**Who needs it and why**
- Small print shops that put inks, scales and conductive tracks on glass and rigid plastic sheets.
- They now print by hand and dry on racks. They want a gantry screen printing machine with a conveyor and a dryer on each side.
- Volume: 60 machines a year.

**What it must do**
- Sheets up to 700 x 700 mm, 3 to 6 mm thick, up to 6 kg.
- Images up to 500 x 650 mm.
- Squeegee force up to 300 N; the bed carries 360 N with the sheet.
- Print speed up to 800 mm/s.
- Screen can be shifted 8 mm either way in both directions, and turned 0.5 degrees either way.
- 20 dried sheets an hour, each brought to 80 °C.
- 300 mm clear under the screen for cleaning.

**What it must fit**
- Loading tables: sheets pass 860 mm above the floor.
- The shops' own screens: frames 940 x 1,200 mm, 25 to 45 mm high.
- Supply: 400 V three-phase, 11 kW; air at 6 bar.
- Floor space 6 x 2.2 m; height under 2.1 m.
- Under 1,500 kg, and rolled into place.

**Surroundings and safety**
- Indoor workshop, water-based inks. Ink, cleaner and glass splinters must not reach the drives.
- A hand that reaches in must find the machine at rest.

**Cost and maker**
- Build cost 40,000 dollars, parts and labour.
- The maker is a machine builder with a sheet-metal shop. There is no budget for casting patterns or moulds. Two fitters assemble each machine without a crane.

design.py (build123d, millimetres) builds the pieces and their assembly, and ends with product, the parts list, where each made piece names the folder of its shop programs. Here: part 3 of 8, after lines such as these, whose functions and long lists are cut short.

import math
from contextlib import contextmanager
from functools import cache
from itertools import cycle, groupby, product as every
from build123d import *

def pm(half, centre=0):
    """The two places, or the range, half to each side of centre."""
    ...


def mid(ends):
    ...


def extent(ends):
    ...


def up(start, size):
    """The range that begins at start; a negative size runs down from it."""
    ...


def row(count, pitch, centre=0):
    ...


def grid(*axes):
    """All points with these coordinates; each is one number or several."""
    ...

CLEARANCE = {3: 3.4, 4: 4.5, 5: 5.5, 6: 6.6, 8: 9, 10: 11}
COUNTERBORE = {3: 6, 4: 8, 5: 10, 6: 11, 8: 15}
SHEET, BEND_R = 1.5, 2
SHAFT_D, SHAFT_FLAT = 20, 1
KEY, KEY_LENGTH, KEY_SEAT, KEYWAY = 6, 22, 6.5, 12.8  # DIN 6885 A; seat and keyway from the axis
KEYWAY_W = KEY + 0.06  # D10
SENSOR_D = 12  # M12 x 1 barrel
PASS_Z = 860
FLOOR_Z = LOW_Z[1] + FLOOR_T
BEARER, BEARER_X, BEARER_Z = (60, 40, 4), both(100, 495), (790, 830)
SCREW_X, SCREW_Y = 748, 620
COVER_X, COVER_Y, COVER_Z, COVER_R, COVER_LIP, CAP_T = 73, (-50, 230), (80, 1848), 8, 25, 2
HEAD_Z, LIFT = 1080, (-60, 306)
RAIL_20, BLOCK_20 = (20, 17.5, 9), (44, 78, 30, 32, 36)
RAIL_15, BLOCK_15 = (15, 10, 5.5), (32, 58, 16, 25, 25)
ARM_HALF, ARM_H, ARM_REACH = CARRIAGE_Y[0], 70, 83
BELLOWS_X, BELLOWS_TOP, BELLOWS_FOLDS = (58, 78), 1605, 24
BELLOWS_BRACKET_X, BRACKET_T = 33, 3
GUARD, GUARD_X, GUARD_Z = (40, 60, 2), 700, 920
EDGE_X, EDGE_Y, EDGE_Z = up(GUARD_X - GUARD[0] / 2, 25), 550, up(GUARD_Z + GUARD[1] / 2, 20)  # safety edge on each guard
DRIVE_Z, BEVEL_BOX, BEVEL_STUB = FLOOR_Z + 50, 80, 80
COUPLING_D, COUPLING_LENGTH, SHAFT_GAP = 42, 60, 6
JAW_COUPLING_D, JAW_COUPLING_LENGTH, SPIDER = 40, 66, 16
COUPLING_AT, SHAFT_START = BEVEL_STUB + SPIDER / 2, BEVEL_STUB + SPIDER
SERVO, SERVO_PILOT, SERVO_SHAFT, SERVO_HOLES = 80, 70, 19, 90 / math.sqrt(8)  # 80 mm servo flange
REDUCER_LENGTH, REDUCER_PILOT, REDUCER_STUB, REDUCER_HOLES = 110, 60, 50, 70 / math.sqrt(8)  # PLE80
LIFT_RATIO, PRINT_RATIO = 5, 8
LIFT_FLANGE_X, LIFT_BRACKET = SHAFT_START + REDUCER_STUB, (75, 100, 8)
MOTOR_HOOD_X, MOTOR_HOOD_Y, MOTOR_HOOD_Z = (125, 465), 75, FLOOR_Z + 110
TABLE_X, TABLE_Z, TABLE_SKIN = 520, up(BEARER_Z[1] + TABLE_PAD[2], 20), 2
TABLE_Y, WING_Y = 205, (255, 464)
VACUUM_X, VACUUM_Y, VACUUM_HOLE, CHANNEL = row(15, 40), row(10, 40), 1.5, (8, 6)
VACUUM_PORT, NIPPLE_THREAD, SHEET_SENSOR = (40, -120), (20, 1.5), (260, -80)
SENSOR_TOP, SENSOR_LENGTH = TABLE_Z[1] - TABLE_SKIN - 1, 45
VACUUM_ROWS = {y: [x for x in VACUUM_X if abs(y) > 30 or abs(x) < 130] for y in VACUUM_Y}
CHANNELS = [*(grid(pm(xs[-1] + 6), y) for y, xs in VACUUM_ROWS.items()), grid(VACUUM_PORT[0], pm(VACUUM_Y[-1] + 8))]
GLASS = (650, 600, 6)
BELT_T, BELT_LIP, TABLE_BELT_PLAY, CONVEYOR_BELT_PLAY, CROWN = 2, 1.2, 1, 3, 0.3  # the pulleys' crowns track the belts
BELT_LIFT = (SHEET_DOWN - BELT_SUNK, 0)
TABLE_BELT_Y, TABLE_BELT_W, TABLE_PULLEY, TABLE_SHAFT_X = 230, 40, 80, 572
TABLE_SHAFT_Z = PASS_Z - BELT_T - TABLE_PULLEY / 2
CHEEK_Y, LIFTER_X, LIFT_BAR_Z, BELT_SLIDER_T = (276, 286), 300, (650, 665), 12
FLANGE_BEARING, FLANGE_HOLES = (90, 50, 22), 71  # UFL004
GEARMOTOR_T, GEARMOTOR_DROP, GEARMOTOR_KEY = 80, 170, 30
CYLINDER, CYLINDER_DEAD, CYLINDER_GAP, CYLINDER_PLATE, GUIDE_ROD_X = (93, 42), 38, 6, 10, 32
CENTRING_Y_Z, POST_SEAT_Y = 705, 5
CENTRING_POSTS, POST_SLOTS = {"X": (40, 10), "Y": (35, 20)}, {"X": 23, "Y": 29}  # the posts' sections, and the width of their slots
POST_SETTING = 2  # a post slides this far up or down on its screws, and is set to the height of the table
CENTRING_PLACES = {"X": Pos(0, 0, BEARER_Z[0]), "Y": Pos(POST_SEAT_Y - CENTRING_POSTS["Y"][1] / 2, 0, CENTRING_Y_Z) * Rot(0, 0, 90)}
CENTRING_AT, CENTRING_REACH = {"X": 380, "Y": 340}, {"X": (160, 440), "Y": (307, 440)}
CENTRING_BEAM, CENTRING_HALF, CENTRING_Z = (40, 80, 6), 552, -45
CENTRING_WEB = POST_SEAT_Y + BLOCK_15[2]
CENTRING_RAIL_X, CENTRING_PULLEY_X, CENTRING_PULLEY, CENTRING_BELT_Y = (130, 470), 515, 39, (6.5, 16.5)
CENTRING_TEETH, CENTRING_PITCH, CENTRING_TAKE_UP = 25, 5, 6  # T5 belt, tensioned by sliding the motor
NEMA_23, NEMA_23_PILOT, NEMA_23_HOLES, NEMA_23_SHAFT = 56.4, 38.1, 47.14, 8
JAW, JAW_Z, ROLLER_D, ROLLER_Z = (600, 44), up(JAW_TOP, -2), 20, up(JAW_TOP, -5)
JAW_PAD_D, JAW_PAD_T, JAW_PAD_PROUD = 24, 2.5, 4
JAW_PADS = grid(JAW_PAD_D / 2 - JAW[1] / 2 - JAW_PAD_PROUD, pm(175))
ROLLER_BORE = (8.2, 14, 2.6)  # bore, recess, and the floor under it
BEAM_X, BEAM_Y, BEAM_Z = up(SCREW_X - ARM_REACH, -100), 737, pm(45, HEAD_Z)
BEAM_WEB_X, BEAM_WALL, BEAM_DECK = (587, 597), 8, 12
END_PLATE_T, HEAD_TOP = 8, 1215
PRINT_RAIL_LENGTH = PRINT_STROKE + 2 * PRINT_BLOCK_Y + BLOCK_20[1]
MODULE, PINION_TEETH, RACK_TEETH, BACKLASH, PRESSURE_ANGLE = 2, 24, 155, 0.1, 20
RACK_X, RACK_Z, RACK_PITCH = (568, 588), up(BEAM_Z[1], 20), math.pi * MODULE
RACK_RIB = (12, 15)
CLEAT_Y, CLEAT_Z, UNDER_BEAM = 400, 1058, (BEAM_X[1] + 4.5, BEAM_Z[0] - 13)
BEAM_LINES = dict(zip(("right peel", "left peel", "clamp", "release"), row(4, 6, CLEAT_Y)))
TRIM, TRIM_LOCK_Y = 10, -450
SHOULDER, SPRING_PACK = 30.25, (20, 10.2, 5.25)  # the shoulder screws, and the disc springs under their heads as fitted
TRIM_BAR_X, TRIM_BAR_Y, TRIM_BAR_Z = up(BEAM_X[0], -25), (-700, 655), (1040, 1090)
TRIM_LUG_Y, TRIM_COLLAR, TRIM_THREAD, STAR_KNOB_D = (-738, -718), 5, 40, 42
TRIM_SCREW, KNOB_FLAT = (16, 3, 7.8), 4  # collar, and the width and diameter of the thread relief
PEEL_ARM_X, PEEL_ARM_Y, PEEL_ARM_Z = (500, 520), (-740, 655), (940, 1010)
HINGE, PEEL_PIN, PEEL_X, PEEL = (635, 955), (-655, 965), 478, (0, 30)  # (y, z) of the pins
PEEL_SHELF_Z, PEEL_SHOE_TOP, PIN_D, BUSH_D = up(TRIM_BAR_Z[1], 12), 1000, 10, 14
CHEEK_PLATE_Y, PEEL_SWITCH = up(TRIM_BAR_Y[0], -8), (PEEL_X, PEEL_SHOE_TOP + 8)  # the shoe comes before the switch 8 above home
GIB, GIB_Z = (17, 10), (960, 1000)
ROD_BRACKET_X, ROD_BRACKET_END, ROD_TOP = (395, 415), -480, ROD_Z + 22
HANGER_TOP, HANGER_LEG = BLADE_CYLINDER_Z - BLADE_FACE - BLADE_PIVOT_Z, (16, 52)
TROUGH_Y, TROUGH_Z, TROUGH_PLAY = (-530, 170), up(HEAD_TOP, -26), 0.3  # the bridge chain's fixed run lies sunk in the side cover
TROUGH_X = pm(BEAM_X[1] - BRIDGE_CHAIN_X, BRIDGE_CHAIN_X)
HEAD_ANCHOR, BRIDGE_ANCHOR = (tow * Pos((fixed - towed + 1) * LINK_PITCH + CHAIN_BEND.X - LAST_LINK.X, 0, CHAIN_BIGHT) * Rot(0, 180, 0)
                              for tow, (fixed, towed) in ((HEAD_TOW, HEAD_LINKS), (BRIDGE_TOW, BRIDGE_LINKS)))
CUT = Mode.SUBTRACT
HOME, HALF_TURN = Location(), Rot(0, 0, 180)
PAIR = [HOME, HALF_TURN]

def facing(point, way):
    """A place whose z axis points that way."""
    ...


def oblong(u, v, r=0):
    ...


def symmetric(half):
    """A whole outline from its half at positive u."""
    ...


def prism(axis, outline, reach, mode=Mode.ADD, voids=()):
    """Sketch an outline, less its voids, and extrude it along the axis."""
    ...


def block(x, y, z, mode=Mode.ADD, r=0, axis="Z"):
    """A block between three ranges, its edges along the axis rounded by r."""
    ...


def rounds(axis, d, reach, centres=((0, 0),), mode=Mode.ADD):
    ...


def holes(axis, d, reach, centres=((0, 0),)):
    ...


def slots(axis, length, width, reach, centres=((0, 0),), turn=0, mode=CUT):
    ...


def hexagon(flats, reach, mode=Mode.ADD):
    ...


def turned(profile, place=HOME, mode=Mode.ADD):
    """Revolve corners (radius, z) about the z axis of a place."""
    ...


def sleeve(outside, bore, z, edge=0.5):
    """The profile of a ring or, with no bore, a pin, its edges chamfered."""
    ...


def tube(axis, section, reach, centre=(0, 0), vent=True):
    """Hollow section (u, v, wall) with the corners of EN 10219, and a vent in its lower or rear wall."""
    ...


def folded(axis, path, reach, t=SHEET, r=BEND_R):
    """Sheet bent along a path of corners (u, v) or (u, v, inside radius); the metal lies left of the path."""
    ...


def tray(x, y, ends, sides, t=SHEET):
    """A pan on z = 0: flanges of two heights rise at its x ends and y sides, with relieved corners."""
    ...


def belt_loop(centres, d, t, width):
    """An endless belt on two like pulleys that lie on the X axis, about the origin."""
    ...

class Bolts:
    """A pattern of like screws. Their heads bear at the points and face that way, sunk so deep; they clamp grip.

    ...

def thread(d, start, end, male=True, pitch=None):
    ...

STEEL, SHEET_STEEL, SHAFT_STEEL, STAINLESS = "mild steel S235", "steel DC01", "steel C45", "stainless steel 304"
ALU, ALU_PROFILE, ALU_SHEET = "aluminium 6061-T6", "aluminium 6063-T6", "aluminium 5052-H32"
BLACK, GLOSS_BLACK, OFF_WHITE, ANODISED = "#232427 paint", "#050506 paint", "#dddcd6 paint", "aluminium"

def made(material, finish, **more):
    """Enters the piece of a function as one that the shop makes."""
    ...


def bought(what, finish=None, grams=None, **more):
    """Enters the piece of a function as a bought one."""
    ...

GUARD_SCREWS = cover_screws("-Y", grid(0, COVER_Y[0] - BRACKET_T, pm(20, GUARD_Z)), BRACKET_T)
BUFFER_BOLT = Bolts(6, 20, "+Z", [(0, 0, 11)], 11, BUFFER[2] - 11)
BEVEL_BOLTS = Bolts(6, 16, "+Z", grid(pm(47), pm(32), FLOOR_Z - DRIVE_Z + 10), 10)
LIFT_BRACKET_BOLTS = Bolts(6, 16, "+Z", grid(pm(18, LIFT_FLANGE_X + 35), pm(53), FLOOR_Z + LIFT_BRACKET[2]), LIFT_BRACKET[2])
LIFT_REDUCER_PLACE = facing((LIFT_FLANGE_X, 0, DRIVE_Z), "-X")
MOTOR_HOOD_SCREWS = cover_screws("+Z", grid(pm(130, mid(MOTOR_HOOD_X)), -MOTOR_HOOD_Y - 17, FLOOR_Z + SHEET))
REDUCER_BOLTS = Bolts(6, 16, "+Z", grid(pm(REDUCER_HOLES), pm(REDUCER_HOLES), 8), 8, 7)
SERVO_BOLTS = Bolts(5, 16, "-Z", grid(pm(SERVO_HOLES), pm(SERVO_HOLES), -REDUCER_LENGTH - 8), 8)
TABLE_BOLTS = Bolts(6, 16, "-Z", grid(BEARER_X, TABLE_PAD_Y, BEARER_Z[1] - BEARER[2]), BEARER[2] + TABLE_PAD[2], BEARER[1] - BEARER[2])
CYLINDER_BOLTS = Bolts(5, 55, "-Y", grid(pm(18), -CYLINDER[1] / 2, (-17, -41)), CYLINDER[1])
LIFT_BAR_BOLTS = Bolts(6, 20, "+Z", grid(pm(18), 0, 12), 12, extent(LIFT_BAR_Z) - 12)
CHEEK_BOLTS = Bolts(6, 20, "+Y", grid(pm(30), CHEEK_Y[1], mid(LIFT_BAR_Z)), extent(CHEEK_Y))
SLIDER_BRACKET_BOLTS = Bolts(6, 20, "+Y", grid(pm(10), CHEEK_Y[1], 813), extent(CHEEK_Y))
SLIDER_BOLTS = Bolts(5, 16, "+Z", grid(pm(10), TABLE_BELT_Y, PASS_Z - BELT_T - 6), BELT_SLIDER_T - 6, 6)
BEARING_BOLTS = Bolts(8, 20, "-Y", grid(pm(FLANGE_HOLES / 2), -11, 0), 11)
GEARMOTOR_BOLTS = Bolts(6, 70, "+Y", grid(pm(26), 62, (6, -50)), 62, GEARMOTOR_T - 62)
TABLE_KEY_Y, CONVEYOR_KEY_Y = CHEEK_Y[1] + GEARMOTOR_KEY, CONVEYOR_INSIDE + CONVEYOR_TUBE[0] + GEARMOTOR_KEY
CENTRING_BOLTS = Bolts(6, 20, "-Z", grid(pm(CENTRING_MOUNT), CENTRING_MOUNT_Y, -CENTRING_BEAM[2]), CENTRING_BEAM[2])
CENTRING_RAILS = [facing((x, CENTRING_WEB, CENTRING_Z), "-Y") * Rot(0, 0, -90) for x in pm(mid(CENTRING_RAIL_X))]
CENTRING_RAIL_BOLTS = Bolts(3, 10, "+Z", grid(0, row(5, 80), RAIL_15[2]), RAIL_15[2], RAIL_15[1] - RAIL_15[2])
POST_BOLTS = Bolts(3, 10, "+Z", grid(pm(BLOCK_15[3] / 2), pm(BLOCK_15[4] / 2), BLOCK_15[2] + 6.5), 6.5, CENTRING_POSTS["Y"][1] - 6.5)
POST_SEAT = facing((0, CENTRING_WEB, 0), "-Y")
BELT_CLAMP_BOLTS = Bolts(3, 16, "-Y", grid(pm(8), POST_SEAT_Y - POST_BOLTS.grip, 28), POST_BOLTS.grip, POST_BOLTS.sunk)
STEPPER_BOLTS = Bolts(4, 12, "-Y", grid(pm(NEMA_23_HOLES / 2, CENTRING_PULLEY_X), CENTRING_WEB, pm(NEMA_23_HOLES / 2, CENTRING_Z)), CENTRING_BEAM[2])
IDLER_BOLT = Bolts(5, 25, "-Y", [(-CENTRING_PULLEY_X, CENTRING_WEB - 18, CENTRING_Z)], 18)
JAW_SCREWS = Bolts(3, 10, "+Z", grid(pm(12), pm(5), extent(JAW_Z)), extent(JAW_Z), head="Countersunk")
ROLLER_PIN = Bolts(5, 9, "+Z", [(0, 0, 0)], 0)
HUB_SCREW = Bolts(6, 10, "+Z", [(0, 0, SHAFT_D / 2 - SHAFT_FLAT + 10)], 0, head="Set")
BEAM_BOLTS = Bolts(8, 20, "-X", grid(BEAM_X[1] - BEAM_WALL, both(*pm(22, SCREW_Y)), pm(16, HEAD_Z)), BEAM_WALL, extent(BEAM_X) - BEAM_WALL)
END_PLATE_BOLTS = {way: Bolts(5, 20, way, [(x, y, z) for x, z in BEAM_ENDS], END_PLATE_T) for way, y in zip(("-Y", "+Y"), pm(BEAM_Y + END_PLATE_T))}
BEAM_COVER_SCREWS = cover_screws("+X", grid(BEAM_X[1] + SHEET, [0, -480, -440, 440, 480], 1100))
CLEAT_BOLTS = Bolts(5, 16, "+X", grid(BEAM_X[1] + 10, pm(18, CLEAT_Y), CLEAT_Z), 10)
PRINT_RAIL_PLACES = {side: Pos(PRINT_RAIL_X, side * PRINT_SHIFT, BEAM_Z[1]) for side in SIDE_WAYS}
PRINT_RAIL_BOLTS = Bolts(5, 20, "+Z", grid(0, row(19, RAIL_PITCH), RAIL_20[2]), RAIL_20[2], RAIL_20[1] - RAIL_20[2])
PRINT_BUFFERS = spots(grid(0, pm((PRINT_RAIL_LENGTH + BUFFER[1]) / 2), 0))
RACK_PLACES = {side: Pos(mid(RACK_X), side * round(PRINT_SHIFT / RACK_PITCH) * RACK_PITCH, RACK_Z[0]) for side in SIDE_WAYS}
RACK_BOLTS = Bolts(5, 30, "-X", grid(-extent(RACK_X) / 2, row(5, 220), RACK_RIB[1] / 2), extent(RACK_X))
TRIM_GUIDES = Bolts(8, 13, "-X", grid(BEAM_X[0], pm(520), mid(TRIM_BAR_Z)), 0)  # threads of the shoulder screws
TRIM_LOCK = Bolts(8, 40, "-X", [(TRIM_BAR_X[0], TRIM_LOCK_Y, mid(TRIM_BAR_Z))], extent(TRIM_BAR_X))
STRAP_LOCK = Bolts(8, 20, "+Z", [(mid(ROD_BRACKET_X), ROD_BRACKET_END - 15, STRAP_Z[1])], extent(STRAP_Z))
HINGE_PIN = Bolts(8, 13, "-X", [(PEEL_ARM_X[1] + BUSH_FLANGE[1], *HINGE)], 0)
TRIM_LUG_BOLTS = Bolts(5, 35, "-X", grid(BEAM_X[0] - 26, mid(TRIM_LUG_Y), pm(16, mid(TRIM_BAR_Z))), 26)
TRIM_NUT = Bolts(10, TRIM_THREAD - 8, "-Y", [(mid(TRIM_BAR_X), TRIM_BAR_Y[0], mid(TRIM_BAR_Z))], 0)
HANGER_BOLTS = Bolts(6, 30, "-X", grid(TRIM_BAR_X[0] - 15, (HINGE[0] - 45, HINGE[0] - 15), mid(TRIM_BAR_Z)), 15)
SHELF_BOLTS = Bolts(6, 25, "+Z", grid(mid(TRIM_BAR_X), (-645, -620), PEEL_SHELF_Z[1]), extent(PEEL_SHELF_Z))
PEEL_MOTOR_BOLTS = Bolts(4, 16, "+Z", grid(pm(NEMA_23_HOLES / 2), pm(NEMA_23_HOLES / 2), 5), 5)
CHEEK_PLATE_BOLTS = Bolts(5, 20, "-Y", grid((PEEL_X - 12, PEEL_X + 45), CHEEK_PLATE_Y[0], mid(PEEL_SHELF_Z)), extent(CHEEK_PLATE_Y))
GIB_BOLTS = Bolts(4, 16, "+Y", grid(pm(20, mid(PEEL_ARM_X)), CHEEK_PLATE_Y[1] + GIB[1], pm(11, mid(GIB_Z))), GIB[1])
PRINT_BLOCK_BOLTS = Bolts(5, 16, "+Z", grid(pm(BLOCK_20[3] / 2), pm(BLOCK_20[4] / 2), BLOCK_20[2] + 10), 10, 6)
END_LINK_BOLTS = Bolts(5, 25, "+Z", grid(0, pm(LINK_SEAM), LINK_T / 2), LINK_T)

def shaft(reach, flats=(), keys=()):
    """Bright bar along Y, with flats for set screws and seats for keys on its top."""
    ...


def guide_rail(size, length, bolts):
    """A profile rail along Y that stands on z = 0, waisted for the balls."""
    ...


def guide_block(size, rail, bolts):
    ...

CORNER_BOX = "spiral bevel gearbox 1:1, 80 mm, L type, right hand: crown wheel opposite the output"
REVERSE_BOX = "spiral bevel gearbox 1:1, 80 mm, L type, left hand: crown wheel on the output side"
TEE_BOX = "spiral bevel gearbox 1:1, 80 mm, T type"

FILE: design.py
@bought("pleated bellows way cover, 74 wide, 600 open, with self-adhesive ends", "#2c2c2e fabric", 90, material="fabric")
def make_bellows():
    bottom = HEAD_Z + ARM_H / 2
    rise, skin = (BELLOWS_TOP - bottom) / (2 * BELLOWS_FOLDS), 2
    pleats = [((BELLOWS_X[0] + skin, BELLOWS_X[1])[k % 2], bottom + k * rise) for k in range(2 * BELLOWS_FOLDS + 1)]
    with BuildPart() as part:
        prism("Y", pleats + [(x - skin, z) for x, z in reversed(pleats)], pm(ARM_HALF))
        for z in (up(bottom, skin), up(BELLOWS_TOP, -skin)):
            block((BELLOWS_X[0], COVER_X - 4), pm(ARM_HALF), z)
    return part.part


@made(STEEL, BLACK)
def make_side_guard():
    with BuildPart() as part:
        tube("Y", GUARD, pm(SCREW_Y + COVER_Y[0] - BRACKET_T))
    return part.part


@bought("self-adhesive safety edge 25 x 20 x 1100, two channels, 24 V, trips under 50 N", "black rubber", 330, material="rubber")
def make_safety_edge():
    """A hand that lies over the guard presses it before the side beam can shear it."""
    (inner, outer), (low, top) = EDGE_X, EDGE_Z
    with BuildPart() as part:
        prism("Y", [(inner, low), (outer, low), (outer, top, 10), (inner, top, 10)], pm(EDGE_Y))
    return part.part


@made(STEEL, BLACK)
def make_guard_flange():
    with BuildPart() as part:
        block((-24, SCREW_X - GUARD_X + 12), pm(BRACKET_T / 2), pm(GUARD[1] / 2 + 5), r=4, axis="Y")
        GUARD_SCREWS.clear(at=Pos(GUARD_X - SCREW_X, COVER_Y[0] - BRACKET_T / 2, GUARD_Z))
    return part.part


# ---------------------------------------------------------------- lift drive
def bevel_housing(axis, reach):
    """A cube on a foot. The input enters along +X, and the other shaft lies along the axis."""
    half = BEVEL_BOX / 2
    with BuildPart() as part:
        block(pm(half), pm(half), pm(half), r=6)
        block(pm(55), pm(half), (FLOOR_Z - DRIVE_Z, -half), r=6)
        block(pm(27), pm(27), pm(27), CUT)
        holes("X", SHAFT_D + 0.1, (0, half))
        holes(axis, SHAFT_D + 0.1, reach)
        BEVEL_BOLTS.clear()
    return part.part


def bevel_shaft(way, reach, wheel):
    """A shaft that points that way, with the pitch cone of its bevel wheel on the near (1) or far (-1) side."""
    with BuildPart() as part:
        turned(sleeve(SHAFT_D, 0, reach), facing((0, 0, 0), way))
        turned([(r, wheel * z) for r, z in ((0, 16), (15.8, 16), (25.8, 26), (18, 26.95), (0, 26.95))], facing((0, 0, 0), way))
    return part.part


@bought(CORNER_BOX, "#5b7fa6 paint", 1500, material="aluminium")
def make_corner_gearbox():
    return bevel_housing("Z", (-36, BEVEL_BOX / 2))


@bought(CORNER_BOX, "steel", 300, material="steel")
def make_corner_input():
    return bevel_shaft("+X", (17, BEVEL_STUB), 1)


@bought(CORNER_BOX, "steel", 400, material="steel")
def make_corner_output():
    return bevel_shaft("+Z", (-35, BEVEL_STUB), -1)


@bought(REVERSE_BOX, "#5b7fa6 paint", 1500, material="aluminium")
def make_reverse_gearbox():
    return make_corner_gearbox()


@bought(REVERSE_BOX, "steel", 300, material="steel")
def make_reverse_input():
    return make_corner_input()


@bought(REVERSE_BOX, "steel", 400, material="steel")
def make_reverse_output():
    return bevel_shaft("+Z", (-35, BEVEL_STUB), 1)


@bought(TEE_BOX, "#5b7fa6 paint", 1500, material="aluminium")
def make_tee_gearbox():
    return bevel_housing("Y", pm(BEVEL_BOX / 2))


@bought(TEE_BOX, "steel", 300, material="steel")
def make_tee_input():
    return make_corner_input()


@bought(TEE_BOX, "steel", 500, material="steel")
def make_tee_output():
    return bevel_shaft("+Y", pm(BEVEL_STUB), -1)


@bought("slit clamp coupling 20 x 20, 42 x 60, 60 N m, with its screws", "aluminium", 190, material="aluminium")
def make_coupling():
    with BuildPart() as part:
        turned(sleeve(COUPLING_D, SHAFT_D, pm(COUPLING_LENGTH / 2)))
        block((0, COUPLING_D), pm(0.75), pm(COUPLING_LENGTH), CUT)
        holes("Y", 10, (7, COUPLING_D), grid(15, pm(16)))
        rounds("Y", 8.5, (7, 12), grid(15, pm(16)))
    return part.part


@bought("backlash-free jaw coupling 20 x 20, 40 x 66, 21 N m, 42 peak, with slit clamp hubs and their screws", "aluminium", 150, material="aluminium")
def make_jaw_coupling():
    """Its spider takes up what two shafts are out of line; hubs and spider are one piece"""
    half, screws = JAW_COUPLING_LENGTH / 2, grid(14.5, pm(JAW_COUPLING_LENGTH / 2 - 11))
    with BuildPart() as part:
        for hub in ((-half, -SPIDER / 2), (SPIDER / 2, half)):
            turned(sleeve(JAW_COUPLING_D, SHAFT_D, hub))
            block((0, JAW_COUPLING_D), pm(0.75), hub, CUT)
        turned(sleeve(JAW_COUPLING_D - 2, SHAFT_D + 1, pm(SPIDER / 2)))
        holes("Y", 10, (7, JAW_COUPLING_D), screws)
        rounds("Y", 8.5, (7, 12), screws)
    return part.part


@made(SHAFT_STEEL, "blackened steel")
def make_long_line_shaft():
    return shaft((SHAFT_START, SCREW_X - SHAFT_START))


@made(SHAFT_STEEL, "blackened steel")
def make_short_line_shaft():
    return shaft((SHAFT_START, SCREW_Y - SHAFT_START))


@made(STEEL, BLACK)
def make_lift_motor_bracket():
    foot, height, t = LIFT_BRACKET
    with BuildPart() as part:
        block(up(LIFT_FLANGE_X - t, foot), pm(65), up(FLOOR_Z, t))
        block(up(LIFT_FLANGE_X, -t), pm(65), up(FLOOR_Z, height))
        holes("X", REDUCER_PILOT, up(LIFT_FLANGE_X, -t), [(0, DRIVE_Z)])
        REDUCER_BOLTS.clear(at=LIFT_REDUCER_PLACE.inverse())
        LIFT_BRACKET_BOLTS.clear()
    return part.part


@made(STAINLESS, "brushed stainless steel")
def make_motor_hood():
    """Keeps what falls through the roller's slot off the lift motor, whose cables enter from the open side."""
    y, top = MOTOR_HOOD_Y, MOTOR_HOOD_Z
    with BuildPart() as part:
        folded("X", [(-y - 30, FLOOR_Z), (-y, FLOOR_Z), (-y, top), (y, top), (y, top - 12)], MOTOR_HOOD_X)
        MOTOR_HOOD_SCREWS.clear()
    return part.part


# Servo and reducer share one origin: the reducer's output face, with its shaft along +z
LIFT_REDUCER, PRINT_REDUCER = (f"planetary reducer PLE80, {ratio}:1, 50 N m, with input clamp collar" for ratio in (LIFT_RATIO, PRINT_RATIO))
LIFT_SERVO = "AC servo motor 230 V 1000 W, 3.2 N m, 3000 rpm, 80 flange, absolute encoder, brake 3.2 N m"
PRINT_SERVO = "AC servo motor 230 V 750 W, 2.4 N m, 3000 rpm, 80 flange, absolute encoder"
REDUCER_THREADS = REDUCER_BOLTS.threads(12) + SERVO_BOLTS.threads(12)


@bought(LIFT_REDUCER, "aluminium", 1500, material="steel", threads=REDUCER_THREADS)
def make_lift_reducer():
    with BuildPart() as part:
        block(pm(SERVO / 2), pm(SERVO / 2), up(-REDUCER_LENGTH, 30), r=5)
        rounds("Z", SERVO - 1, (-REDUCER_LENGTH, 0))
        turned(sleeve(REDUCER_PILOT - 0.04, 0, (-1, 4)))
        holes("Z", SERVO_PILOT, up(-REDUCER_LENGTH, 4))
        holes("Z", 40.1, (-REDUCER_LENGTH, -30))
        holes("Z", SHAFT_D + 0.1, (-30, 4))
        REDUCER_BOLTS.tap(12)
        SERVO_BOLTS.tap(12)
    return part.part


@bought(LIFT_REDUCER, "steel", 250, material="steel")
def make_lift_sun():
    """The reducer's input, with its slit clamp hub."""
    with BuildPart() as part:
        turned(sleeve(40, SERVO_SHAFT, (6 - REDUCER_LENGTH, -60.5)))
        block((0, 20), pm(0.5), up(-REDUCER_LENGTH, 36), CUT)
    return part.part


@bought(LIFT_REDUCER, "steel", 450, material="steel")
def make_lift_reducer_output():
    with BuildPart() as part:
        rounds("Z", 40, (-60, -30.05))
        turned(sleeve(SHAFT_D, 0, (-40, REDUCER_STUB)))
    return part.part


def servo_case(length):
    face, back = -REDUCER_LENGTH, -REDUCER_LENGTH - length
    half, waist = SERVO / 2, SERVO_HOLES - 7
    with BuildPart() as part:
        block(pm(half), pm(half), up(face, -SERVO_BOLTS.grip), r=5)
        flutes = [(waist, -half, 2), (waist, -waist, 6), (half, -waist, 2), (half, waist, 2), (waist, waist, 6), (waist, half, 2)]
        prism("Z", symmetric(flutes), (back + 22, face))
        turned([(0, back), (35, back, 6), (35, back + 22), (0, back + 22)])  # encoder cap
        turned(sleeve(SERVO_PILOT - 0.04, 0, (face - 1, face + 3)))
        block(pm(11), up(half, 12), up(back + 24, 40), r=2, axis="Y")  # keyed sockets for power and encoder
        holes("Z", 45, (back + 30, face - 15))
        holes("Z", SERVO_SHAFT + 0.1, (back + 20, face + 3))
        SERVO_BOLTS.clear()
    return part.part


def servo_rotor(length):
    face, back = -REDUCER_LENGTH, -REDUCER_LENGTH - length
    with BuildPart() as part:
        turned(sleeve(SERVO_SHAFT, 0, (back + 21, face + 35)))
        rounds("Z", 44, (back + 30.05, face - 15.05))
    return part.part


@bought(LIFT_SERVO, "black paint", 3100, material="aluminium")
def make_lift_motor():
    return servo_case(185)


@bought(LIFT_SERVO, "steel", 1000, material="steel")
def make_lift_rotor():
    return servo_rotor(185)


# ---------------------------------------------------------------- table
def post_slot(axis, side=1):
    """The slot in the table for a centring post; its ends stop the travel."""
    (near, far), half = CENTRING_REACH[axis], CENTRING_POSTS[axis][0] / 2
    along, wide = sorted((side * (near - half), side * (far + half))), pm(POST_SLOTS[axis] / 2)
    block(*((along, wide) if axis == "X" else (wide, along)), TABLE_Z, CUT, r=4.5)


@made(ALU, ANODISED)
def make_vacuum_plate():
    top = TABLE_Z[1] - TABLE_SKIN
    with BuildPart() as part:
        block(pm(TABLE_X), pm(TABLE_Y), (TABLE_Z[0], top), r=5)
        for a, b in CHANNELS:
            slots("Z", math.dist(a, b) + CHANNEL[0], CHANNEL[0], up(top, -CHANNEL[1]), [tuple(map(mid, zip(a, b)))], turn=90 * (a[0] == b[0]))
        holes("Z", NIPPLE_THREAD[0], TABLE_Z, [VACUUM_PORT])
        holes("Z", SENSOR_D, TABLE_Z, [SHEET_SENSOR])
        for side in (-1, 1):
            post_slot("X", side)
        TABLE_BOLTS.tap()
    return part.part


@made(ALU_SHEET, ANODISED)
def make_table_skin():
    z = up(TABLE_Z[1], -TABLE_SKIN)
    with BuildPart() as part:
        block(pm(TABLE_X), pm(TABLE_Y), z, r=5)
        holes("Z", VACUUM_HOLE, z, [(x, y) for y, xs in VACUUM_ROWS.items() for x in xs])
        holes("Z", 10, z, [SHEET_SENSOR])
        for side in (-1, 1):
            post_slot("X", side)
    return part.part


@made(ALU, ANODISED)
def make_table_wing():
    with BuildPart() as part:
        block(pm(TABLE_X), WING_Y, TABLE_Z, r=5)
        post_slot("Y")
        TABLE_BOLTS.tap()
    return part.part


@bought("hose nipple M20 x 1.5 for 25 mm hose", "brass", 70, material="brass", threads=[thread(20, (0, 0, 0), (0, 0, 10), pitch=1.5)])
def make_vacuum_nipple():
    with BuildPart() as part:
        rounds("Z", 20, (0, 10))
        hexagon(27, (-8, 0))
        rounds("Z", 24, (-35, -8))
        holes("Z", 15, (-35, 10))
    return part.part


@bought("diffuse photoelectric laser sensor M12, 24 V PNP", "nickel", 30, material="brass", threads=[thread(SENSOR_D, (0, 0, 0), (0, 0, -SENSOR_LENGTH), pitch=1)])
def make_sheet_sensor():
    with BuildPart() as part:
        turned(sleeve(SENSOR_D, 0, (-SENSOR_LENGTH, 0)))
    return part.part


@bought("float glass 650 x 600 x 6", "clear", 5850, material="glass", prop=True)
def make_glass_sheet():
    with BuildPart() as part:  # the work
        block(pm(GLASS[0] / 2), pm(GLASS[1] / 2), (0, GLASS[2]), r=3)
    return part.part


# ---------------------------------------------------------------- belt frame
def cylinder_ports(stroke):
    return (-17, -23 - stroke)


def cylinder_body(stroke):
    back = -CYLINDER_DEAD - stroke
    with BuildPart() as part:
        block(pm(CYLINDER[0] / 2), pm(CYLINDER[1] / 2), (back, 0), r=3)
        holes("Z", 16.1, (back, 0), grid(pm(GUIDE_ROD_X), 0))
        holes("Z", 12.1, (-14, 0))
        holes("Z", 25.1, (-26 - stroke, -14))
        holes("Y", 4.2, up(-CYLINDER[1] / 2, 12), grid(0, cylinder_ports(stroke)))
        CYLINDER_BOLTS.clear()
    return part.part


def cylinder_slide(stroke):
    """Plate, guide rods and piston, from the plate's face."""
    front = -CYLINDER_PLATE - CYLINDER_GAP
    with BuildPart() as part:
        block(pm(CYLINDER[0] / 2 - 1), pm(CYLINDER[1] / 2 - 2), (-CYLINDER_PLATE, 0), r=4)
        rounds("Z", 16, (front - CYLINDER_DEAD - stroke, -1), grid(pm(GUIDE_ROD_X), 0))
        rounds("Z", 12, (front - 20 - stroke, -1))
        rounds("Z", 25, up(front - 26 - stroke, 12))
        LIFT_BAR_BOLTS.tap(CYLINDER_PLATE)
    return part.part


BELT_LIFTER = "guided air cylinder, 25 bore x 10 stroke, 6 bar, with flow valves and reed switches"
FLANGE_UNIT = "flange bearing unit UFL004, 20 mm, sealed, with concentric clamp collar"
GEARMOTOR = "brushless hollow-shaft geared motor 230 V 120 W, 20:1, 150 rpm, 6 N m, with Hall encoder, keyway and shaft clamp, IP65"


@bought(BELT_LIFTER, "aluminium", 550, material="aluminium")
def make_belt_cylinder():
    return cylinder_body(extent(BELT_LIFT))


@bought(BELT_LIFTER, "steel", 450, material="steel", threads=LIFT_BAR_BOLTS.threads(CYLINDER_PLATE))
def make_belt_cylinder_slide():
    return cylinder_slide(extent(BELT_LIFT))


@made(ALU, ANODISED)
def make_lift_bar():
    with BuildPart() as part:
        block(pm(40), pm(CHEEK_Y[0]), LIFT_BAR_Z)
        LIFT_BAR_BOLTS.clear(at=Pos(0, 0, -LIFT_BAR_Z[0]))
        for turn in PAIR:
            CHEEK_BOLTS.tap(at=turn)
    return part.part


@made(ALU, ANODISED)
def make_belt_cheek():
    """Side plate of the belt frame, notched under the table's bearers."""
    low, notch, top, horn, end, r = 725, BEARER_Z[0] - 4, BEARER_Z[1] - 3, TABLE_SHAFT_Z + 28, 618, 5
    outer, leg = pm(BEARER[0] / 2 + 3, BEARER_X[-1]), pm(42, LIFTER_X)
    with BuildPart() as part:
        prism("Y", symmetric([
            (leg[0] - 40, low, r), (leg[0], LIFT_BAR_Z[0] - 2, r), (leg[1], LIFT_BAR_Z[0] - 2, r), (leg[1] + 40, low, r), (end - 60, low, r), (end, low + 32, r),
            (end, horn, r), (outer[1], horn, r), (outer[1], notch, r), (leg[1] + 20, notch, r), (leg[1] - 15, top, r),
            (leg[0] + 15, top, r), (leg[0] - 20, notch, r)]), CHEEK_Y)
        slots("Y", 64, SHAFT_D + 4, CHEEK_Y, grid(pm(TABLE_SHAFT_X), TABLE_SHAFT_Z + 20), turn=90)
        for x in pm(LIFTER_X):
            CHEEK_BOLTS.clear(at=Pos(x, 0, 0))
            SLIDER_BRACKET_BOLTS.clear(at=Pos(x, 0, 0))
        for x in pm(TABLE_SHAFT_X):
            BEARING_BOLTS.tap(extent(CHEEK_Y), at=Pos(x, -CHEEK_Y[0], -TABLE_SHAFT_Z))
        GEARMOTOR_BOLTS.tap(extent(CHEEK_Y), at=Pos(-TABLE_SHAFT_X, -CHEEK_Y[1], -TABLE_SHAFT_Z))
    return part.part


@made(ALU, ANODISED)
def make_slider_bracket():
    y, z, top = pm(18, TABLE_BELT_Y), (800, BEARER_Z[1] - 4), PASS_Z - BELT_T - BELT_SLIDER_T
    with BuildPart() as part:
        prism("X", [(y[0], z[0], 4), (CHEEK_Y[0], z[0]), (CHEEK_Y[0], z[1]), (y[1], z[1], 7), (y[1], top), (y[0], top)], pm(18))
        SLIDER_BRACKET_BOLTS.tap()
        SLIDER_BOLTS.tap()
    return part.part


@made(ALU_PROFILE, ANODISED)
def make_belt_slider():
    x, top = pm(TABLE_X + 10), PASS_Z - BELT_T
    with BuildPart() as part:
        block(x, pm(TABLE_BELT_W / 2 + 3, TABLE_BELT_Y), (top - BELT_SLIDER_T, top + BELT_LIP))
        block(x, pm(TABLE_BELT_W / 2 + TABLE_BELT_PLAY, TABLE_BELT_Y), up(top, BELT_LIP), CUT)
        for x in pm(LIFTER_X):
            SLIDER_BOLTS.clear(at=Pos(x, 0, 0))
    return part.part


@bought(FLANGE_UNIT, "zinc", 110, material="zinc")
def make_flange_bearing():
    length, height, depth = FLANGE_BEARING
    with BuildPart() as part:
        prism("Y", symmetric([(10, 1 - height / 2), (length / 2, -7, 6), (length / 2, 7, 6), (10, height / 2 - 1)]), (-BEARING_BOLTS.grip, 0))
        rounds("Y", height, (5 - depth, 0))
        holes("Y", 28.1, (-depth, 0))
        holes("Y", 36.1, (-12.05, -4.95))
        BEARING_BOLTS.clear()
    return part.part


@bought(FLANGE_UNIT, "steel", 70, material="steel")
def make_bearing_insert():
    with BuildPart() as part:
        rounds("Y", 28, (-FLANGE_BEARING[2], -1))
        rounds("Y", 36, (-12, -5))
        holes("Y", SHAFT_D, (-FLANGE_BEARING[2], 0))
    return part.part


@bought(GEARMOTOR, "#3a3b3e paint", 3400, material="aluminium")
def make_gearmotor():
    with BuildPart() as part:
        block(pm(35), (0, GEARMOTOR_T), (-65, 32), r=6, axis="Y")
        turned(sleeve(76, 0, (-GEARMOTOR_DROP, -65), 3), Pos(0, GEARMOTOR_T / 2, 0))
        holes("Y", 32.1, (0, GEARMOTOR_T))
        holes("Y", 40.1, (14.95, 45.05))
        holes("Y", 11, (0, 7), grid(pm(FLANGE_HOLES / 2), 0))
        GEARMOTOR_BOLTS.clear()
    return part.part


@bought(GEARMOTOR, "steel", 400, material="steel")
def make_gearmotor_hub():
    with BuildPart() as part:
        rounds("Y", 32, (1, GEARMOTOR_T))
        rounds("Y", 40, (15, 45))
        holes("Y", SHAFT_D, (0, GEARMOTOR_T))
        block(pm(KEYWAY_W / 2), (0, GEARMOTOR_T), (0, KEYWAY), CUT)
        block(pm(0.5), up(GEARMOTOR_T, -20), (-SHAFT_D, 0), CUT)
    return part.part


def flat_pulley(d, width):
    """About Y, with a set screw from above; its outer quarters taper away from the crown."""
    rim = sleeve(d - 2 * CROWN, SHAFT_D, pm(width / 2), 1)
    with BuildPart() as part:
        turned([*rim[:2], *grid(d / 2, pm(width / 4)), *rim[2:]], facing((0, 0, 0), "+Y"))
        holes("Z", HUB_SCREW.d, (0, d))
        if d > 50:
            holes("Z", CLEARANCE[HUB_SCREW.d], (25, d))
    return part.part


@made(ALU, ANODISED)
def make_table_pulley():
    return flat_pulley(TABLE_PULLEY, TABLE_BELT_W + 6)


@made(SHAFT_STEEL, "blackened steel")
def make_table_drive_shaft():
    return shaft((2 - CHEEK_Y[0], CHEEK_Y[1] + GEARMOTOR_T), pm(TABLE_BELT_Y), [TABLE_KEY_Y])


@made(SHAFT_STEEL, "blackened steel")
def make_table_idler_shaft():
    return shaft(pm(CHEEK_Y[0] - 2), pm(TABLE_BELT_Y))


@bought("elastic polyurethane flat belt 40 x 2, welded endless in place with 3% stretch", "#3f9a70 rubber", 240, material="TPU")
def make_table_belt():
    with BuildPart() as part:
        belt_loop(2 * TABLE_SHAFT_X, TABLE_PULLEY, BELT_T, TABLE_BELT_W)
    return part.part


# ---------------------------------------------------------------- centring
CENTRING_GUIDE = "profile rail MGN15 x 340 with MGN15H block"
STEPPER = "closed-loop stepper motor NEMA 23, 24 V 4 A, 2 N m, tapped flange, shaft 8 x 30, with encoder, IP65"
TOOTHED_IDLER = "idler pulley T5, 25 teeth, with ball bearings and sleeve"

@made(ALU, ANODISED)
def make_centring_beam():
    flange, web, t = CENTRING_BEAM
    with BuildPart() as part:
        block(pm(CENTRING_HALF), up(CENTRING_WEB, t), (-web, 0))
        block(pm(CENTRING_HALF), up(CENTRING_WEB, flange), (-t, 0))
        for d, centres in ((NEMA_23_PILOT + 0.4, [(CENTRING_PULLEY_X, CENTRING_Z)]), (CLEARANCE[STEPPER_BOLTS.d], [(p.position.X, p.position.Z) for p in STEPPER_BOLTS.places])):
            slots("Y", d + CENTRING_TAKE_UP, d, up(CENTRING_WEB, t), centres)
        CENTRING_BOLTS.clear()
        IDLER_BOLT.tap(t)
        for place in CENTRING_RAILS:
            CENTRING_RAIL_BOLTS.tap(t, at=place.inverse())
    return part.part


@bought(CENTRING_GUIDE, "steel", 360, material="steel")
def make_centring_rail():
    return guide_rail(RAIL_15, extent(CENTRING_RAIL_X), CENTRING_RAIL_BOLTS)


@bought(CENTRING_GUIDE, "steel", 92, material="steel", threads=POST_BOLTS.threads(5))
def make_centring_block():
    return guide_block(BLOCK_15, RAIL_15, POST_BOLTS)


@bought(STEPPER, "black paint", 950, material="steel", threads=STEPPER_BOLTS.threads(8))
def make_centring_motor():
    face, axis = CENTRING_WEB + CENTRING_BEAM[2], [(CENTRING_PULLEY_X, CENTRING_Z)]
    with BuildPart() as part:
        block(pm(NEMA_23 / 2, CENTRING_PULLEY_X), up(face, 98), pm(NEMA_23 / 2, CENTRING_Z), r=4, axis="Y")
        rounds("Y", NEMA_23_PILOT, up(face, -1.6), axis)
        holes("Y", NEMA_23_SHAFT + 0.1, up(face - 2, 72), axis)
        holes("Y", 36, (face + 7.95, face + 60.05), axis)
        STEPPER_BOLTS.tap(8)
    return part.part


@bought(STEPPER, "steel", 300, material="steel")
def make_centring_rotor():
    face = CENTRING_WEB + CENTRING_BEAM[2]
    with BuildPart() as part:
        rounds("Y", NEMA_23_SHAFT, (-3, face + 68))
        rounds("Y", 35.6, (face + 8, face + 60))
    return part.part


def toothed_wheel(bore):
    """Teeth are left out of the T5 wheels and belt"""
    with BuildPart() as part:
        rounds("Y", CENTRING_PULLEY, (CENTRING_BELT_Y[0] - 1, CENTRING_BELT_Y[1] + 1))
        for y in (up(CENTRING_BELT_Y[0] - 0.2, -0.8), up(CENTRING_BELT_Y[1] + 0.2, 0.8)):
            rounds("Y", CENTRING_PULLEY + 5, y)
        holes("Y", bore, (0, CENTRING_WEB))
    return part.part


@bought("timing pulley T5, 25 teeth, 8 mm bore, with clamp hub", "aluminium", 45, material="aluminium")
def make_centring_pulley():
    with BuildPart() as part:
        add(toothed_wheel(NEMA_23_SHAFT))
        rounds("Y", 22, (-3, CENTRING_BELT_Y[0]))
        holes("Y", NEMA_23_SHAFT, pm(CENTRING_WEB))
        block(pm(0.4), (-3, 5), (0, 12), CUT)
    return part.part


@bought(TOOTHED_IDLER, "aluminium", 45, material="aluminium")
def make_centring_idler():
    return toothed_wheel(10.1)


@bought(TOOTHED_IDLER, "steel", 10, material="steel")
def make_idler_sleeve():
    with BuildPart() as part:
        rounds("Y", 10, up(CENTRING_WEB, -IDLER_BOLT.grip))
        rounds("Y", 14, (CENTRING_WEB - IDLER_BOLT.grip, CENTRING_BELT_Y[0] - 1.1))
        rounds("Y", 14, (CENTRING_BELT_Y[1] + 1.1, CENTRING_WEB))
        holes("Y", 5.2, (0, CENTRING_WEB))
    return part.part


@bought("endless timing belt T5, 5 mm pitch, 10 wide, 2185 long, steel cord", "black rubber", 50, material="TPU")
def make_centring_belt():
    with BuildPart() as part:
        belt_loop(2 * CENTRING_PULLEY_X, CENTRING_PULLEY, BELT_T, extent(CENTRING_BELT_Y))
    return part.part


@bought("belt clamp for T5 x 10", "aluminium", 14, material="aluminium", threads=BELT_CLAMP_BOLTS.threads(12))
def make_belt_clamp():
    y = (POST_SEAT_Y, CENTRING_BELT_Y[1] + 0.5)
    with BuildPart() as part:
        block(pm(15), y, (17, 33))
        block(pm(15), (CENTRING_BELT_Y[0], y[1]), up(CENTRING_PULLEY / 2, BELT_T), CUT)
        BELT_CLAMP_BOLTS.tap(12)
    return part.part


def post_top(axis):
    """The middle of a post's upper end."""
    return Pos(0, POST_SEAT_Y - CENTRING_POSTS[axis][1] / 2, (ROLLER_Z if axis == "X" else JAW_Z)[0] - CENTRING_PLACES[axis].position.Z - CENTRING_Z)


def centring_post(axis):
    """Takes its belt clamp above or below the rail, for either run of the belt. Block and clamp are screwed on through upright slots."""
    width, t = CENTRING_POSTS[axis]
    with BuildPart() as part:
        block(pm(width / 2), up(POST_SEAT_Y, -t), (-34 - POST_SETTING, post_top(axis).position.Z))
        for bolts, at in ((POST_BOLTS, POST_SEAT.inverse()), (BELT_CLAMP_BOLTS, HOME), (BELT_CLAMP_BOLTS, Rot(0, 180, 0))):
            centres = [(place.position.X, place.position.Z) for place in bolts.below(0, at)]
            for d, depth in ((CLEARANCE[bolts.d], bolts.grip), (COUNTERBORE[bolts.d], -bolts.sunk)):
                slots("Y", d + 2 * POST_SETTING, d, up(POST_SEAT_Y - bolts.grip, depth), centres, turn=90)
        (JAW_SCREWS if axis == "Y" else ROLLER_PIN).tap(at=post_top(axis).inverse())
    return part.part


@made(ALU, ANODISED)
def make_roller_post():
    return centring_post("X")


@made(STEEL, "zinc steel")
def make_pusher_post():
    return centring_post("Y")


@made(STAINLESS, "white paint")
def make_centring_bar():
    """Squares the sheet, which lies toward -x, with two pads that are let into its edge."""
    z = (0, extent(JAW_Z))
    with BuildPart() as part:
        block(pm(JAW[1] / 2), pm(JAW[0] / 2), z, r=8)
        holes("Z", JAW_PAD_D + 0.1, z, JAW_PADS)
        JAW_SCREWS.clear()
        horns = part.edges().filter_by(Axis.Z).group_by(Axis.X)[0].filter_by_position(Axis.Y, *pm(JAW[0] / 2 - 20))
        fillet(horns, 1)
    return part.part


@made("PA6", "black plastic")
def make_centring_pad():
    """Touches the glass, and glides over the table."""
    with BuildPart() as part:
        rounds("Z", JAW_PAD_D, (-JAW_PAD_T, 0))
    return part.part


@made("acetal (POM)", "white plastic")
def make_centring_roller():
    (bore, recess, floor), h = ROLLER_BORE, extent(ROLLER_Z)
    with BuildPart() as part:
        turned(sleeve(ROLLER_D, 0, (-1, h), 0.4))
        split(bisect_by=Plane.XY)
        holes("Z", bore, (0, h))
        holes("Z", recess, (floor, h))
    return part.part


@bought("low-head shoulder screw 8 x 3, M5", "steel", 4, material="steel", threads=[thread(5, (0, 0, 0), (0, 0, -ROLLER_PIN.length))])
def make_roller_pin():
    with BuildPart() as part:
        turned([(0, -ROLLER_PIN.length), (2.5, -ROLLER_PIN.length), (2.5, 0), (4, 0), (4, 2.9), (6.5, 2.9), (6.5, 4.9), (0, 4.9)])
        hexagon(3, (2.4, 5), CUT)
    return part.part


# ---------------------------------------------------------------- head
PALE = "#d9d8d4 paint"


@made(ALU_PROFILE, ANODISED)
def make_side_beam():
    """A two-cell extrusion, drilled alike from both ends so that it serves left and right."""
    z = (BEAM_Z[0] + BEAM_WALL - 2, BEAM_Z[1] - BEAM_DECK)
    cells = [oblong((BEAM_X[0] + BEAM_WALL, BEAM_WEB_X[0]), z, 4), oblong((BEAM_WEB_X[1], BEAM_X[1] - BEAM_WALL), z, 4)]
    with BuildPart() as part:
        prism("Y", oblong(BEAM_X, BEAM_Z, 1), pm(BEAM_Y), voids=cells)
        block(up(RACK_X[1], RACK_RIB[0]), pm(BEAM_Y), up(BEAM_Z[1], RACK_RIB[1]))
        BEAM_BOLTS.clear()
        for bolts in END_PLATE_BOLTS.values():
            bolts.tap()
        for bolts in (BEAM_COVER_SCREWS, CLEAT_BOLTS, TRIM_GUIDES, TRIM_LOCK, TRIM_LUG_BOLTS):
            bolts.tap(BEAM_WALL)
        for bolts, y in ((TRIM_LOCK, TRIM_LOCK_Y), (TRIM_LUG_BOLTS, mid(TRIM_LUG_Y))):
            bolts.tap(BEAM_WALL, at=Pos(0, 2 * y, 0))
        for rack, rail in zip(RACK_PLACES.values(), PRINT_RAIL_PLACES.values()):
            RACK_BOLTS.tap(RACK_RIB[0], at=rack.inverse())
            PRINT_RAIL_BOLTS.tap(BEAM_DECK, at=rail.inverse())
            for place in PRINT_BUFFERS:
                BUFFER_BOLT.tap(BEAM_DECK, at=(rail * place).inverse())
    return part.part


@bought("cable cleat for four lines of 4 to 5 mm", "light grey plastic", 8, material="PA6")
def make_cable_cleat():
    z = pm(8, CLEAT_Z)
    with BuildPart() as part:
        block(up(BEAM_X[1], CLEAT_BOLTS.grip), pm(24, CLEAT_Y), z, r=3, axis="X")
        holes("Z", 5.2, z, grid(UNDER_BEAM[0], list(BEAM_LINES.values())))
        CLEAT_BOLTS.clear()
    return part.part


@made(ALU, PALE)
def make_beam_end_plate():
    with BuildPart() as part:
        block((BEAM_X[0], BEAM_X[1] + 3), pm(END_PLATE_T / 2), (BEAM_Z[0], HEAD_TOP), r=4, axis="Y")
        END_PLATE_BOLTS["+Y"].clear(at=Pos(0, BEAM_Y + END_PLATE_T / 2, 0))
    return part.part


@made(ALU, PALE)
def make_head_back_plate():
    """Ties the side beams together."""
    edge = BEAM_X[1] + 3
    with BuildPart() as part:
        prism("Y", symmetric([(edge, BEAM_Z[0], 4), (edge, HEAD_TOP, 4), (BEAM_X[0], HEAD_TOP, 4), (BEAM_X[0] - 60, HEAD_TOP - 60, 20)]), pm(END_PLATE_T / 2))
        for turn in PAIR:
            END_PLATE_BOLTS["+Y"].clear(at=Pos(0, BEAM_Y + END_PLATE_T / 2, 0) * turn)
    return part.part


@made(ALU_SHEET, PALE)
def make_beam_cover():
    outer = BEAM_X[1] + SHEET
    with BuildPart() as part:
        folded("Y", [(outer, HEAD_Z), (outer, HEAD_TOP), (BEAM_X[0], HEAD_TOP), (BEAM_X[0], HEAD_TOP - 17)], pm(BEAM_Y - 0.5))
        for y in pm(SCREW_Y):
            block(pm(3, outer), pm(ARM_HALF + 2, y), pm(ARM_H / 2 + 2, HEAD_Z), CUT, r=2, axis="X")
        BEAM_COVER_SCREWS.clear()
    return part.part


@made(ALU_SHEET, PALE)
def make_chain_side_cover():
    """The window for the trough runs right through the outer bend."""
    with BuildPart() as part:
        add(make_beam_cover())
        x, y = (TROUGH_X[0] - TROUGH_PLAY, SCREW_X), (TROUGH_Y[0] - TROUGH_PLAY, TROUGH_Y[1] + TROUGH_PLAY)
        block(x, y, up(HEAD_TOP, -BEND_R - 2 * SHEET), CUT, r=2)
    return part.part


TROUGH_PLACE = Pos(0, 0, TROUGH_Z[0])


@made(ALU_SHEET, PALE)
def make_chain_trough():
    """Guides the bridge's drag chain and gives its bend room. It is TIG stitch-welded into the side cover, flush with the top."""
    with BuildPart() as part:
        tray(TROUGH_X, TROUGH_Y, extent(TROUGH_Z), extent(TROUGH_Z))
        END_LINK_BOLTS.clinch(at=BRIDGE_ANCHOR.inverse() * TROUGH_PLACE)
    return part.part


PRINT_GUIDE = "profile rail HGR20 x 1168 with two HGH20CA blocks"


@bought(PRINT_GUIDE, "steel", 2360, material="steel")
def make_print_rail():
    return guide_rail(RAIL_20, PRINT_RAIL_LENGTH, PRINT_RAIL_BOLTS)


@bought(PRINT_GUIDE, "steel", 300, material="steel", threads=PRINT_BLOCK_BOLTS.threads(7.5))
def make_print_block():
    return guide_block(BLOCK_20, RAIL_20, PRINT_BLOCK_BOLTS)


@made(SHAFT_STEEL, "blackened steel")
def make_rack():
    top, slope = extent(RACK_Z), math.tan(math.radians(PRESSURE_ANGLE))
    half = RACK_PITCH / 4 + BACKLASH / 2
    gap = symmetric([(half - 1.25 * MODULE * slope, top - 2.25 * MODULE), (half + MODULE * slope, top)])
    teeth = [(y + gap[k][0], gap[k][1]) for y in row(RACK_TEETH, RACK_PITCH) for k in (2, 3, 0, 1)]
    end = RACK_TEETH * RACK_PITCH / 2 + 3
    with BuildPart() as part:
        prism("X", [(-end, 0), (-end, top), *teeth, (end, top), (end, 0)], pm(extent(RACK_X) / 2))
        RACK_BOLTS.clear()
    return part.part


# ---------------------------------------------------------------- screen carrier
SHOULDER_THREAD = [thread(8, (0, 0, 0), (0, 0, -13))]


def shoulder_screw(length):
    r, head = PIN_D / 2 - 0.025, up(length, 7)
    with BuildPart() as part:
        turned([(0, -13), (4, -13), (4, 0), (r, 0), (r, head[0]), (8, head[0]), (8, head[1], 0.5), (0, head[1])])
        hexagon(5, up(head[1], -4), CUT)
    return part.part


@bought("shoulder screw ISO 7379, 10 x 30, M8", "blackened steel", 33, material="steel", threads=SHOULDER_THREAD)
def make_shoulder_screw():
    return shoulder_screw(SHOULDER)


@bought("shoulder screw ISO 7379, 10 x 16, M8", "blackened steel", 24, material="steel", threads=SHOULDER_THREAD)
def make_blade_pivot():
    return shoulder_screw(HANGER_LEG[0] + 0.25)


@made(ALU, ANODISED, threads=[thread(10, (0, TRIM_BAR_Y[0], 0), (0, TRIM_BAR_Y[0] + 35, 0), male=False)])
def make_trim_bar():
    """Slides along a side beam, and carries the hinge and the peel screw of that side."""
    own = Pos(mid(TRIM_BAR_X), 0, mid(TRIM_BAR_Z))
    x = pm(extent(TRIM_BAR_X) / 2)
    with BuildPart() as part:
        block(x, TRIM_BAR_Y, pm(extent(TRIM_BAR_Z) / 2))
        slots("X", PIN_D + 2 * TRIM, PIN_D + 0.1, x, [(p.position.Y, 0) for p in TRIM_GUIDES.places])
        slots("X", PIN_D + 2 * TRIM, CLEARANCE[TRIM_LOCK.d], x, [(TRIM_LOCK_Y, 0)])
        for bolts in (TRIM_NUT, SHELF_BOLTS):
            bolts.tap(at=own)
        HANGER_BOLTS.tap(extent(x), at=own)
    return part.part


@bought("four disc springs DIN 2093 B20 in series on a hardened washer, 6.4 free, 560 N at 5.25", "blackened steel", 8, material="spring steel")
def make_spring_pack():
    """Takes the end play out of a slide or a pivot, whatever the shoulder's length; drawn as one piece"""
    outer, inner, top, washer, land = SPRING_PACK[0] / 2, SPRING_PACK[1] / 2, SPRING_PACK[2], 1, 1
    z = [washer + k * (top - washer) / 4 for k in range(5)]
    cone = z[1] - z[0] - 0.8
    rim = [(outer, z[0]), (inner + land, z[0]), (outer, z[0] + cone), (outer, z[2] - cone), (inner + land, z[2]), (outer, z[2] + cone), (outer, top - cone), (inner + land, top)]
    bore = [corner for seam in (z[3], z[1]) for corner in ((inner, seam + cone), (outer - land, seam), (inner, seam - cone))]
    with BuildPart() as part:
        turned([(inner, 0), (outer, 0), *rim, (inner, top), *bore])
    return part.part


def clamp_lever(stud, collar):
    with BuildPart() as part:
        turned([(0, -stud.length), (4, -stud.length), (4, 0), (collar / 2, 0), (collar / 2, 2), (7, 3), (7, 6), (9, 7), (9, 28, 3), (0, 28)])
        prism("Y", [(0, 14), (60, 36, 3), (60, 44, 3), (0, 26)], pm(5))
    return part.part


@bought("stainless clamp lever M8 x 40 with thrust collar", "steel", 90, material="stainless steel 303", threads=[thread(8, (0, 0, 0), (0, 0, -TRIM_LOCK.length))])
def make_lock_lever():
    return clamp_lever(TRIM_LOCK, 20)


@bought("stainless clamp lever M8 x 20 with thrust collar", "steel", 82, material="stainless steel 303", threads=[thread(8, (0, 0, 0), (0, 0, -STRAP_LOCK.length))])
def make_strap_lever():
    return clamp_lever(STRAP_LOCK, 20)


@made(ALU, ANODISED)
def make_trim_lug():
    own = Pos(mid(TRIM_BAR_X), mid(TRIM_LUG_Y), mid(TRIM_BAR_Z))
    y = pm(extent(TRIM_LUG_Y) / 2)
    with BuildPart() as part:
        block(up(extent(TRIM_BAR_X) / 2, -TRIM_LUG_BOLTS.grip), y, pm(extent(TRIM_BAR_Z) / 2), r=2, axis="Y")
        holes("Y", PIN_D + 0.2, y)
        TRIM_LUG_BOLTS.clear(at=own)
    return part.part


@made("stainless steel 303", "steel", threads=[thread(10, (0, 0, -TRIM_COLLAR - 3), (0, 0, -TRIM_THREAD))])
def make_trim_screw():
    """From the face of its collar: the thread below, the journal and the knob's seat above."""
    (collar, relief, neck), top = TRIM_SCREW, extent(TRIM_LUG_Y) + 16
    r, tip, runout = PIN_D / 2, -TRIM_THREAD, -TRIM_COLLAR - relief
    with BuildPart() as part:
        turned([(0, tip), (r - 1, tip), (r, tip + 1), (r, runout), (neck / 2, runout), (neck / 2, -TRIM_COLLAR), (collar / 2, -TRIM_COLLAR), (collar / 2, 0),
                (r, 0), (r, top - 0.5), (r - 0.5, top), (0, top)])
        block((KNOB_FLAT, PIN_D), pm(r), pm(5, top - 8), CUT)
    return part.part


KNOB_THREAD = [thread(6, (12, 0, 8), (5, 0, 8), male=False)]


@bought("star knob 42 mm, 10 mm bore, with steel hub", "black plastic", 35, material="PA6", threads=KNOB_THREAD)
def make_star_knob():
    with BuildPart() as part:
        turned([(0, 0), (12, 0), (12, 14), (STAR_KNOB_D / 2, 17, 1), (STAR_KNOB_D / 2, 28, 3), (0, 28)])
        with Locations((0, 0, 14)), PolarLocations(STAR_KNOB_D / 2 + 2, 7):
            Cylinder(6.5, 30, mode=CUT)
        holes("Z", PIN_D, (0, 18))
        holes("X", 6, (0, 13), [(0, 8)])
    return part.part


@bought("aluminium star knob 42 mm, 10 mm bore", "aluminium", 50, material="aluminium", threads=KNOB_THREAD)
def make_side_knob():
    return make_star_knob()


@made(ALU, ANODISED)
def make_hinge_hanger():
    y, z = HINGE
    own = Pos(TRIM_BAR_X[0] - HANGER_BOLTS.grip / 2, 0, 0)
    with BuildPart() as part:
        prism("X", [(y - 16, z - 15, 10), (y + 16, z - 15, 10), (y + 16, TRIM_BAR_Z[1], 4), (y - 58, TRIM_BAR_Z[1], 4), (y - 58, TRIM_BAR_Z[0], 10),
                    (y - 16, ROD_TOP, 10)], pm(HANGER_BOLTS.grip / 2))
        HANGER_BOLTS.clear(at=own)
        HINGE_PIN.tap(HANGER_BOLTS.grip, at=own)
    return part.part


@made(ALU, ANODISED)
def make_peel_shelf():
    """Turned over for the other hand."""
    t, own = extent(PEEL_SHELF_Z), Pos(0, 0, mid(PEEL_SHELF_Z))
    with BuildPart() as part:
        block((PEEL_X - 33, BEAM_X[0] - 2), (TRIM_BAR_Y[0], -610), pm(t / 2), r=3)
        holes("Z", NEMA_23_PILOT + 0.1, pm(t), [(PEEL_X, PEEL_PIN[0])])
        PEEL_MOTOR_BOLTS.tap(t, at=Pos(-PEEL_X, -PEEL_PIN[0], -t / 2))
        SHELF_BOLTS.clear(at=own)
        CHEEK_PLATE_BOLTS.tap(at=own)
    return part.part


@made(ALU, PALE)
def make_peel_cheek():
    """Guards the peel screw, straddles the arm and carries the home switch."""
    inner, outer, low, window = PEEL_X - 33, TRIM_BAR_X[0] - 3, PEEL_ARM_Z[0] - 12, (PEEL_ARM_X[0] - 3, PEEL_ARM_X[1] + 3)
    y = pm(extent(CHEEK_PLATE_Y) / 2)
    with BuildPart() as part:
        prism("Y", [(inner, low, 3), (window[0] - 28, low, 3), (window[0] - 28, low + 30, 4), (window[0], low + 30, 3), (window[0], 1046, 4), (window[1], 1046, 4), (window[1], low + 30, 3),
                    (outer, low + 30, 3), (outer, 1120, 4), (inner + 48, 1120, 6), (inner + 48, HEAD_TOP - 3, 4), (inner, HEAD_TOP - 3, 4)], y)
        block((inner + 18, window[0] - 9), y, (1020, 1072), CUT, r=3, axis="Y")
        holes("Y", SENSOR_D, y, [PEEL_SWITCH])
        GIB_BOLTS.tap(extent(y), at=Pos(0, mid(CHEEK_PLATE_Y), 0))
        CHEEK_PLATE_BOLTS.clear(at=Pos(0, mid(CHEEK_PLATE_Y), 0))
    return part.part


GIB_PLACE = Pos(mid(PEEL_ARM_X), CHEEK_PLATE_Y[1], mid(GIB_Z))


@made("acetal (POM)", "white plastic")
def make_arm_gib():
    """Two are set up against the right peel arm, and hold the carrier's front sideways."""
    with BuildPart() as part:
        block(up(extent(PEEL_ARM_X) / 2, GIB[0]), (0, GIB[1]), pm(extent(GIB_Z) / 2), r=2, axis="Y")
        GIB_BOLTS.clear(at=GIB_PLACE)
    return part.part


@bought("inductive home switch M12, 24 V PNP", "nickel", 25, material="brass", threads=[thread(SENSOR_D, (0, 0, 0), (0, 0, 43), pitch=1)])
def make_home_switch():
    with BuildPart() as part:
        turned(sleeve(SENSOR_D, 0, (0, 43)))
    return part.part


PEEL_ACTUATOR = "captive linear stepper actuator NEMA 23, 24 V 3 A, lead screw 5 mm, 30 stroke, 400 N, with encoder"
PEEL_STUD = Bolts(6, 20, "+Z", [(0, 0, PEEL_SHOE_TOP + 8 - PEEL_SHELF_Z[1])], 8)


@bought(PEEL_ACTUATOR, "aluminium", 850, material="steel")
def make_peel_motor():
    half = NEMA_23 / 2
    with BuildPart() as part:
        block(pm(half), pm(half), (0, PEEL_MOTOR_BOLTS.grip), r=3)
        prism("Z", symmetric([(18, -half), (18, -18, 4), (half, -18), (half, 18), (18, 18, 4), (18, half)]), (0, 56))
        rounds("Z", 40, (56, 76))  # encoder
        rounds("Z", 18, (76, 108))
        rounds("Z", NEMA_23_PILOT, (-2, 0))
        rounds("Z", 26, (-55, 0))
        holes("Z", 10.1, (-55, 104))
        holes("Z", 18.1, up(-50, 10 + PEEL[1]))
        PEEL_MOTOR_BOLTS.clear()
    return part.part


@bought(PEEL_ACTUATOR, "steel", 110, material="steel", threads=[thread(6, PEEL_STUD.below(0)[0].position, PEEL_STUD.below(PEEL_STUD.length)[0].position)])
def make_peel_rod():
    foot = PEEL_STUD.places[0].position.Z
    with BuildPart() as part:
        rounds("Z", 10, (foot, 70))
        rounds("Z", 18, (-50, -40))
        rounds("Z", PEEL_STUD.d, up(foot, -PEEL_STUD.length))
    return part.part
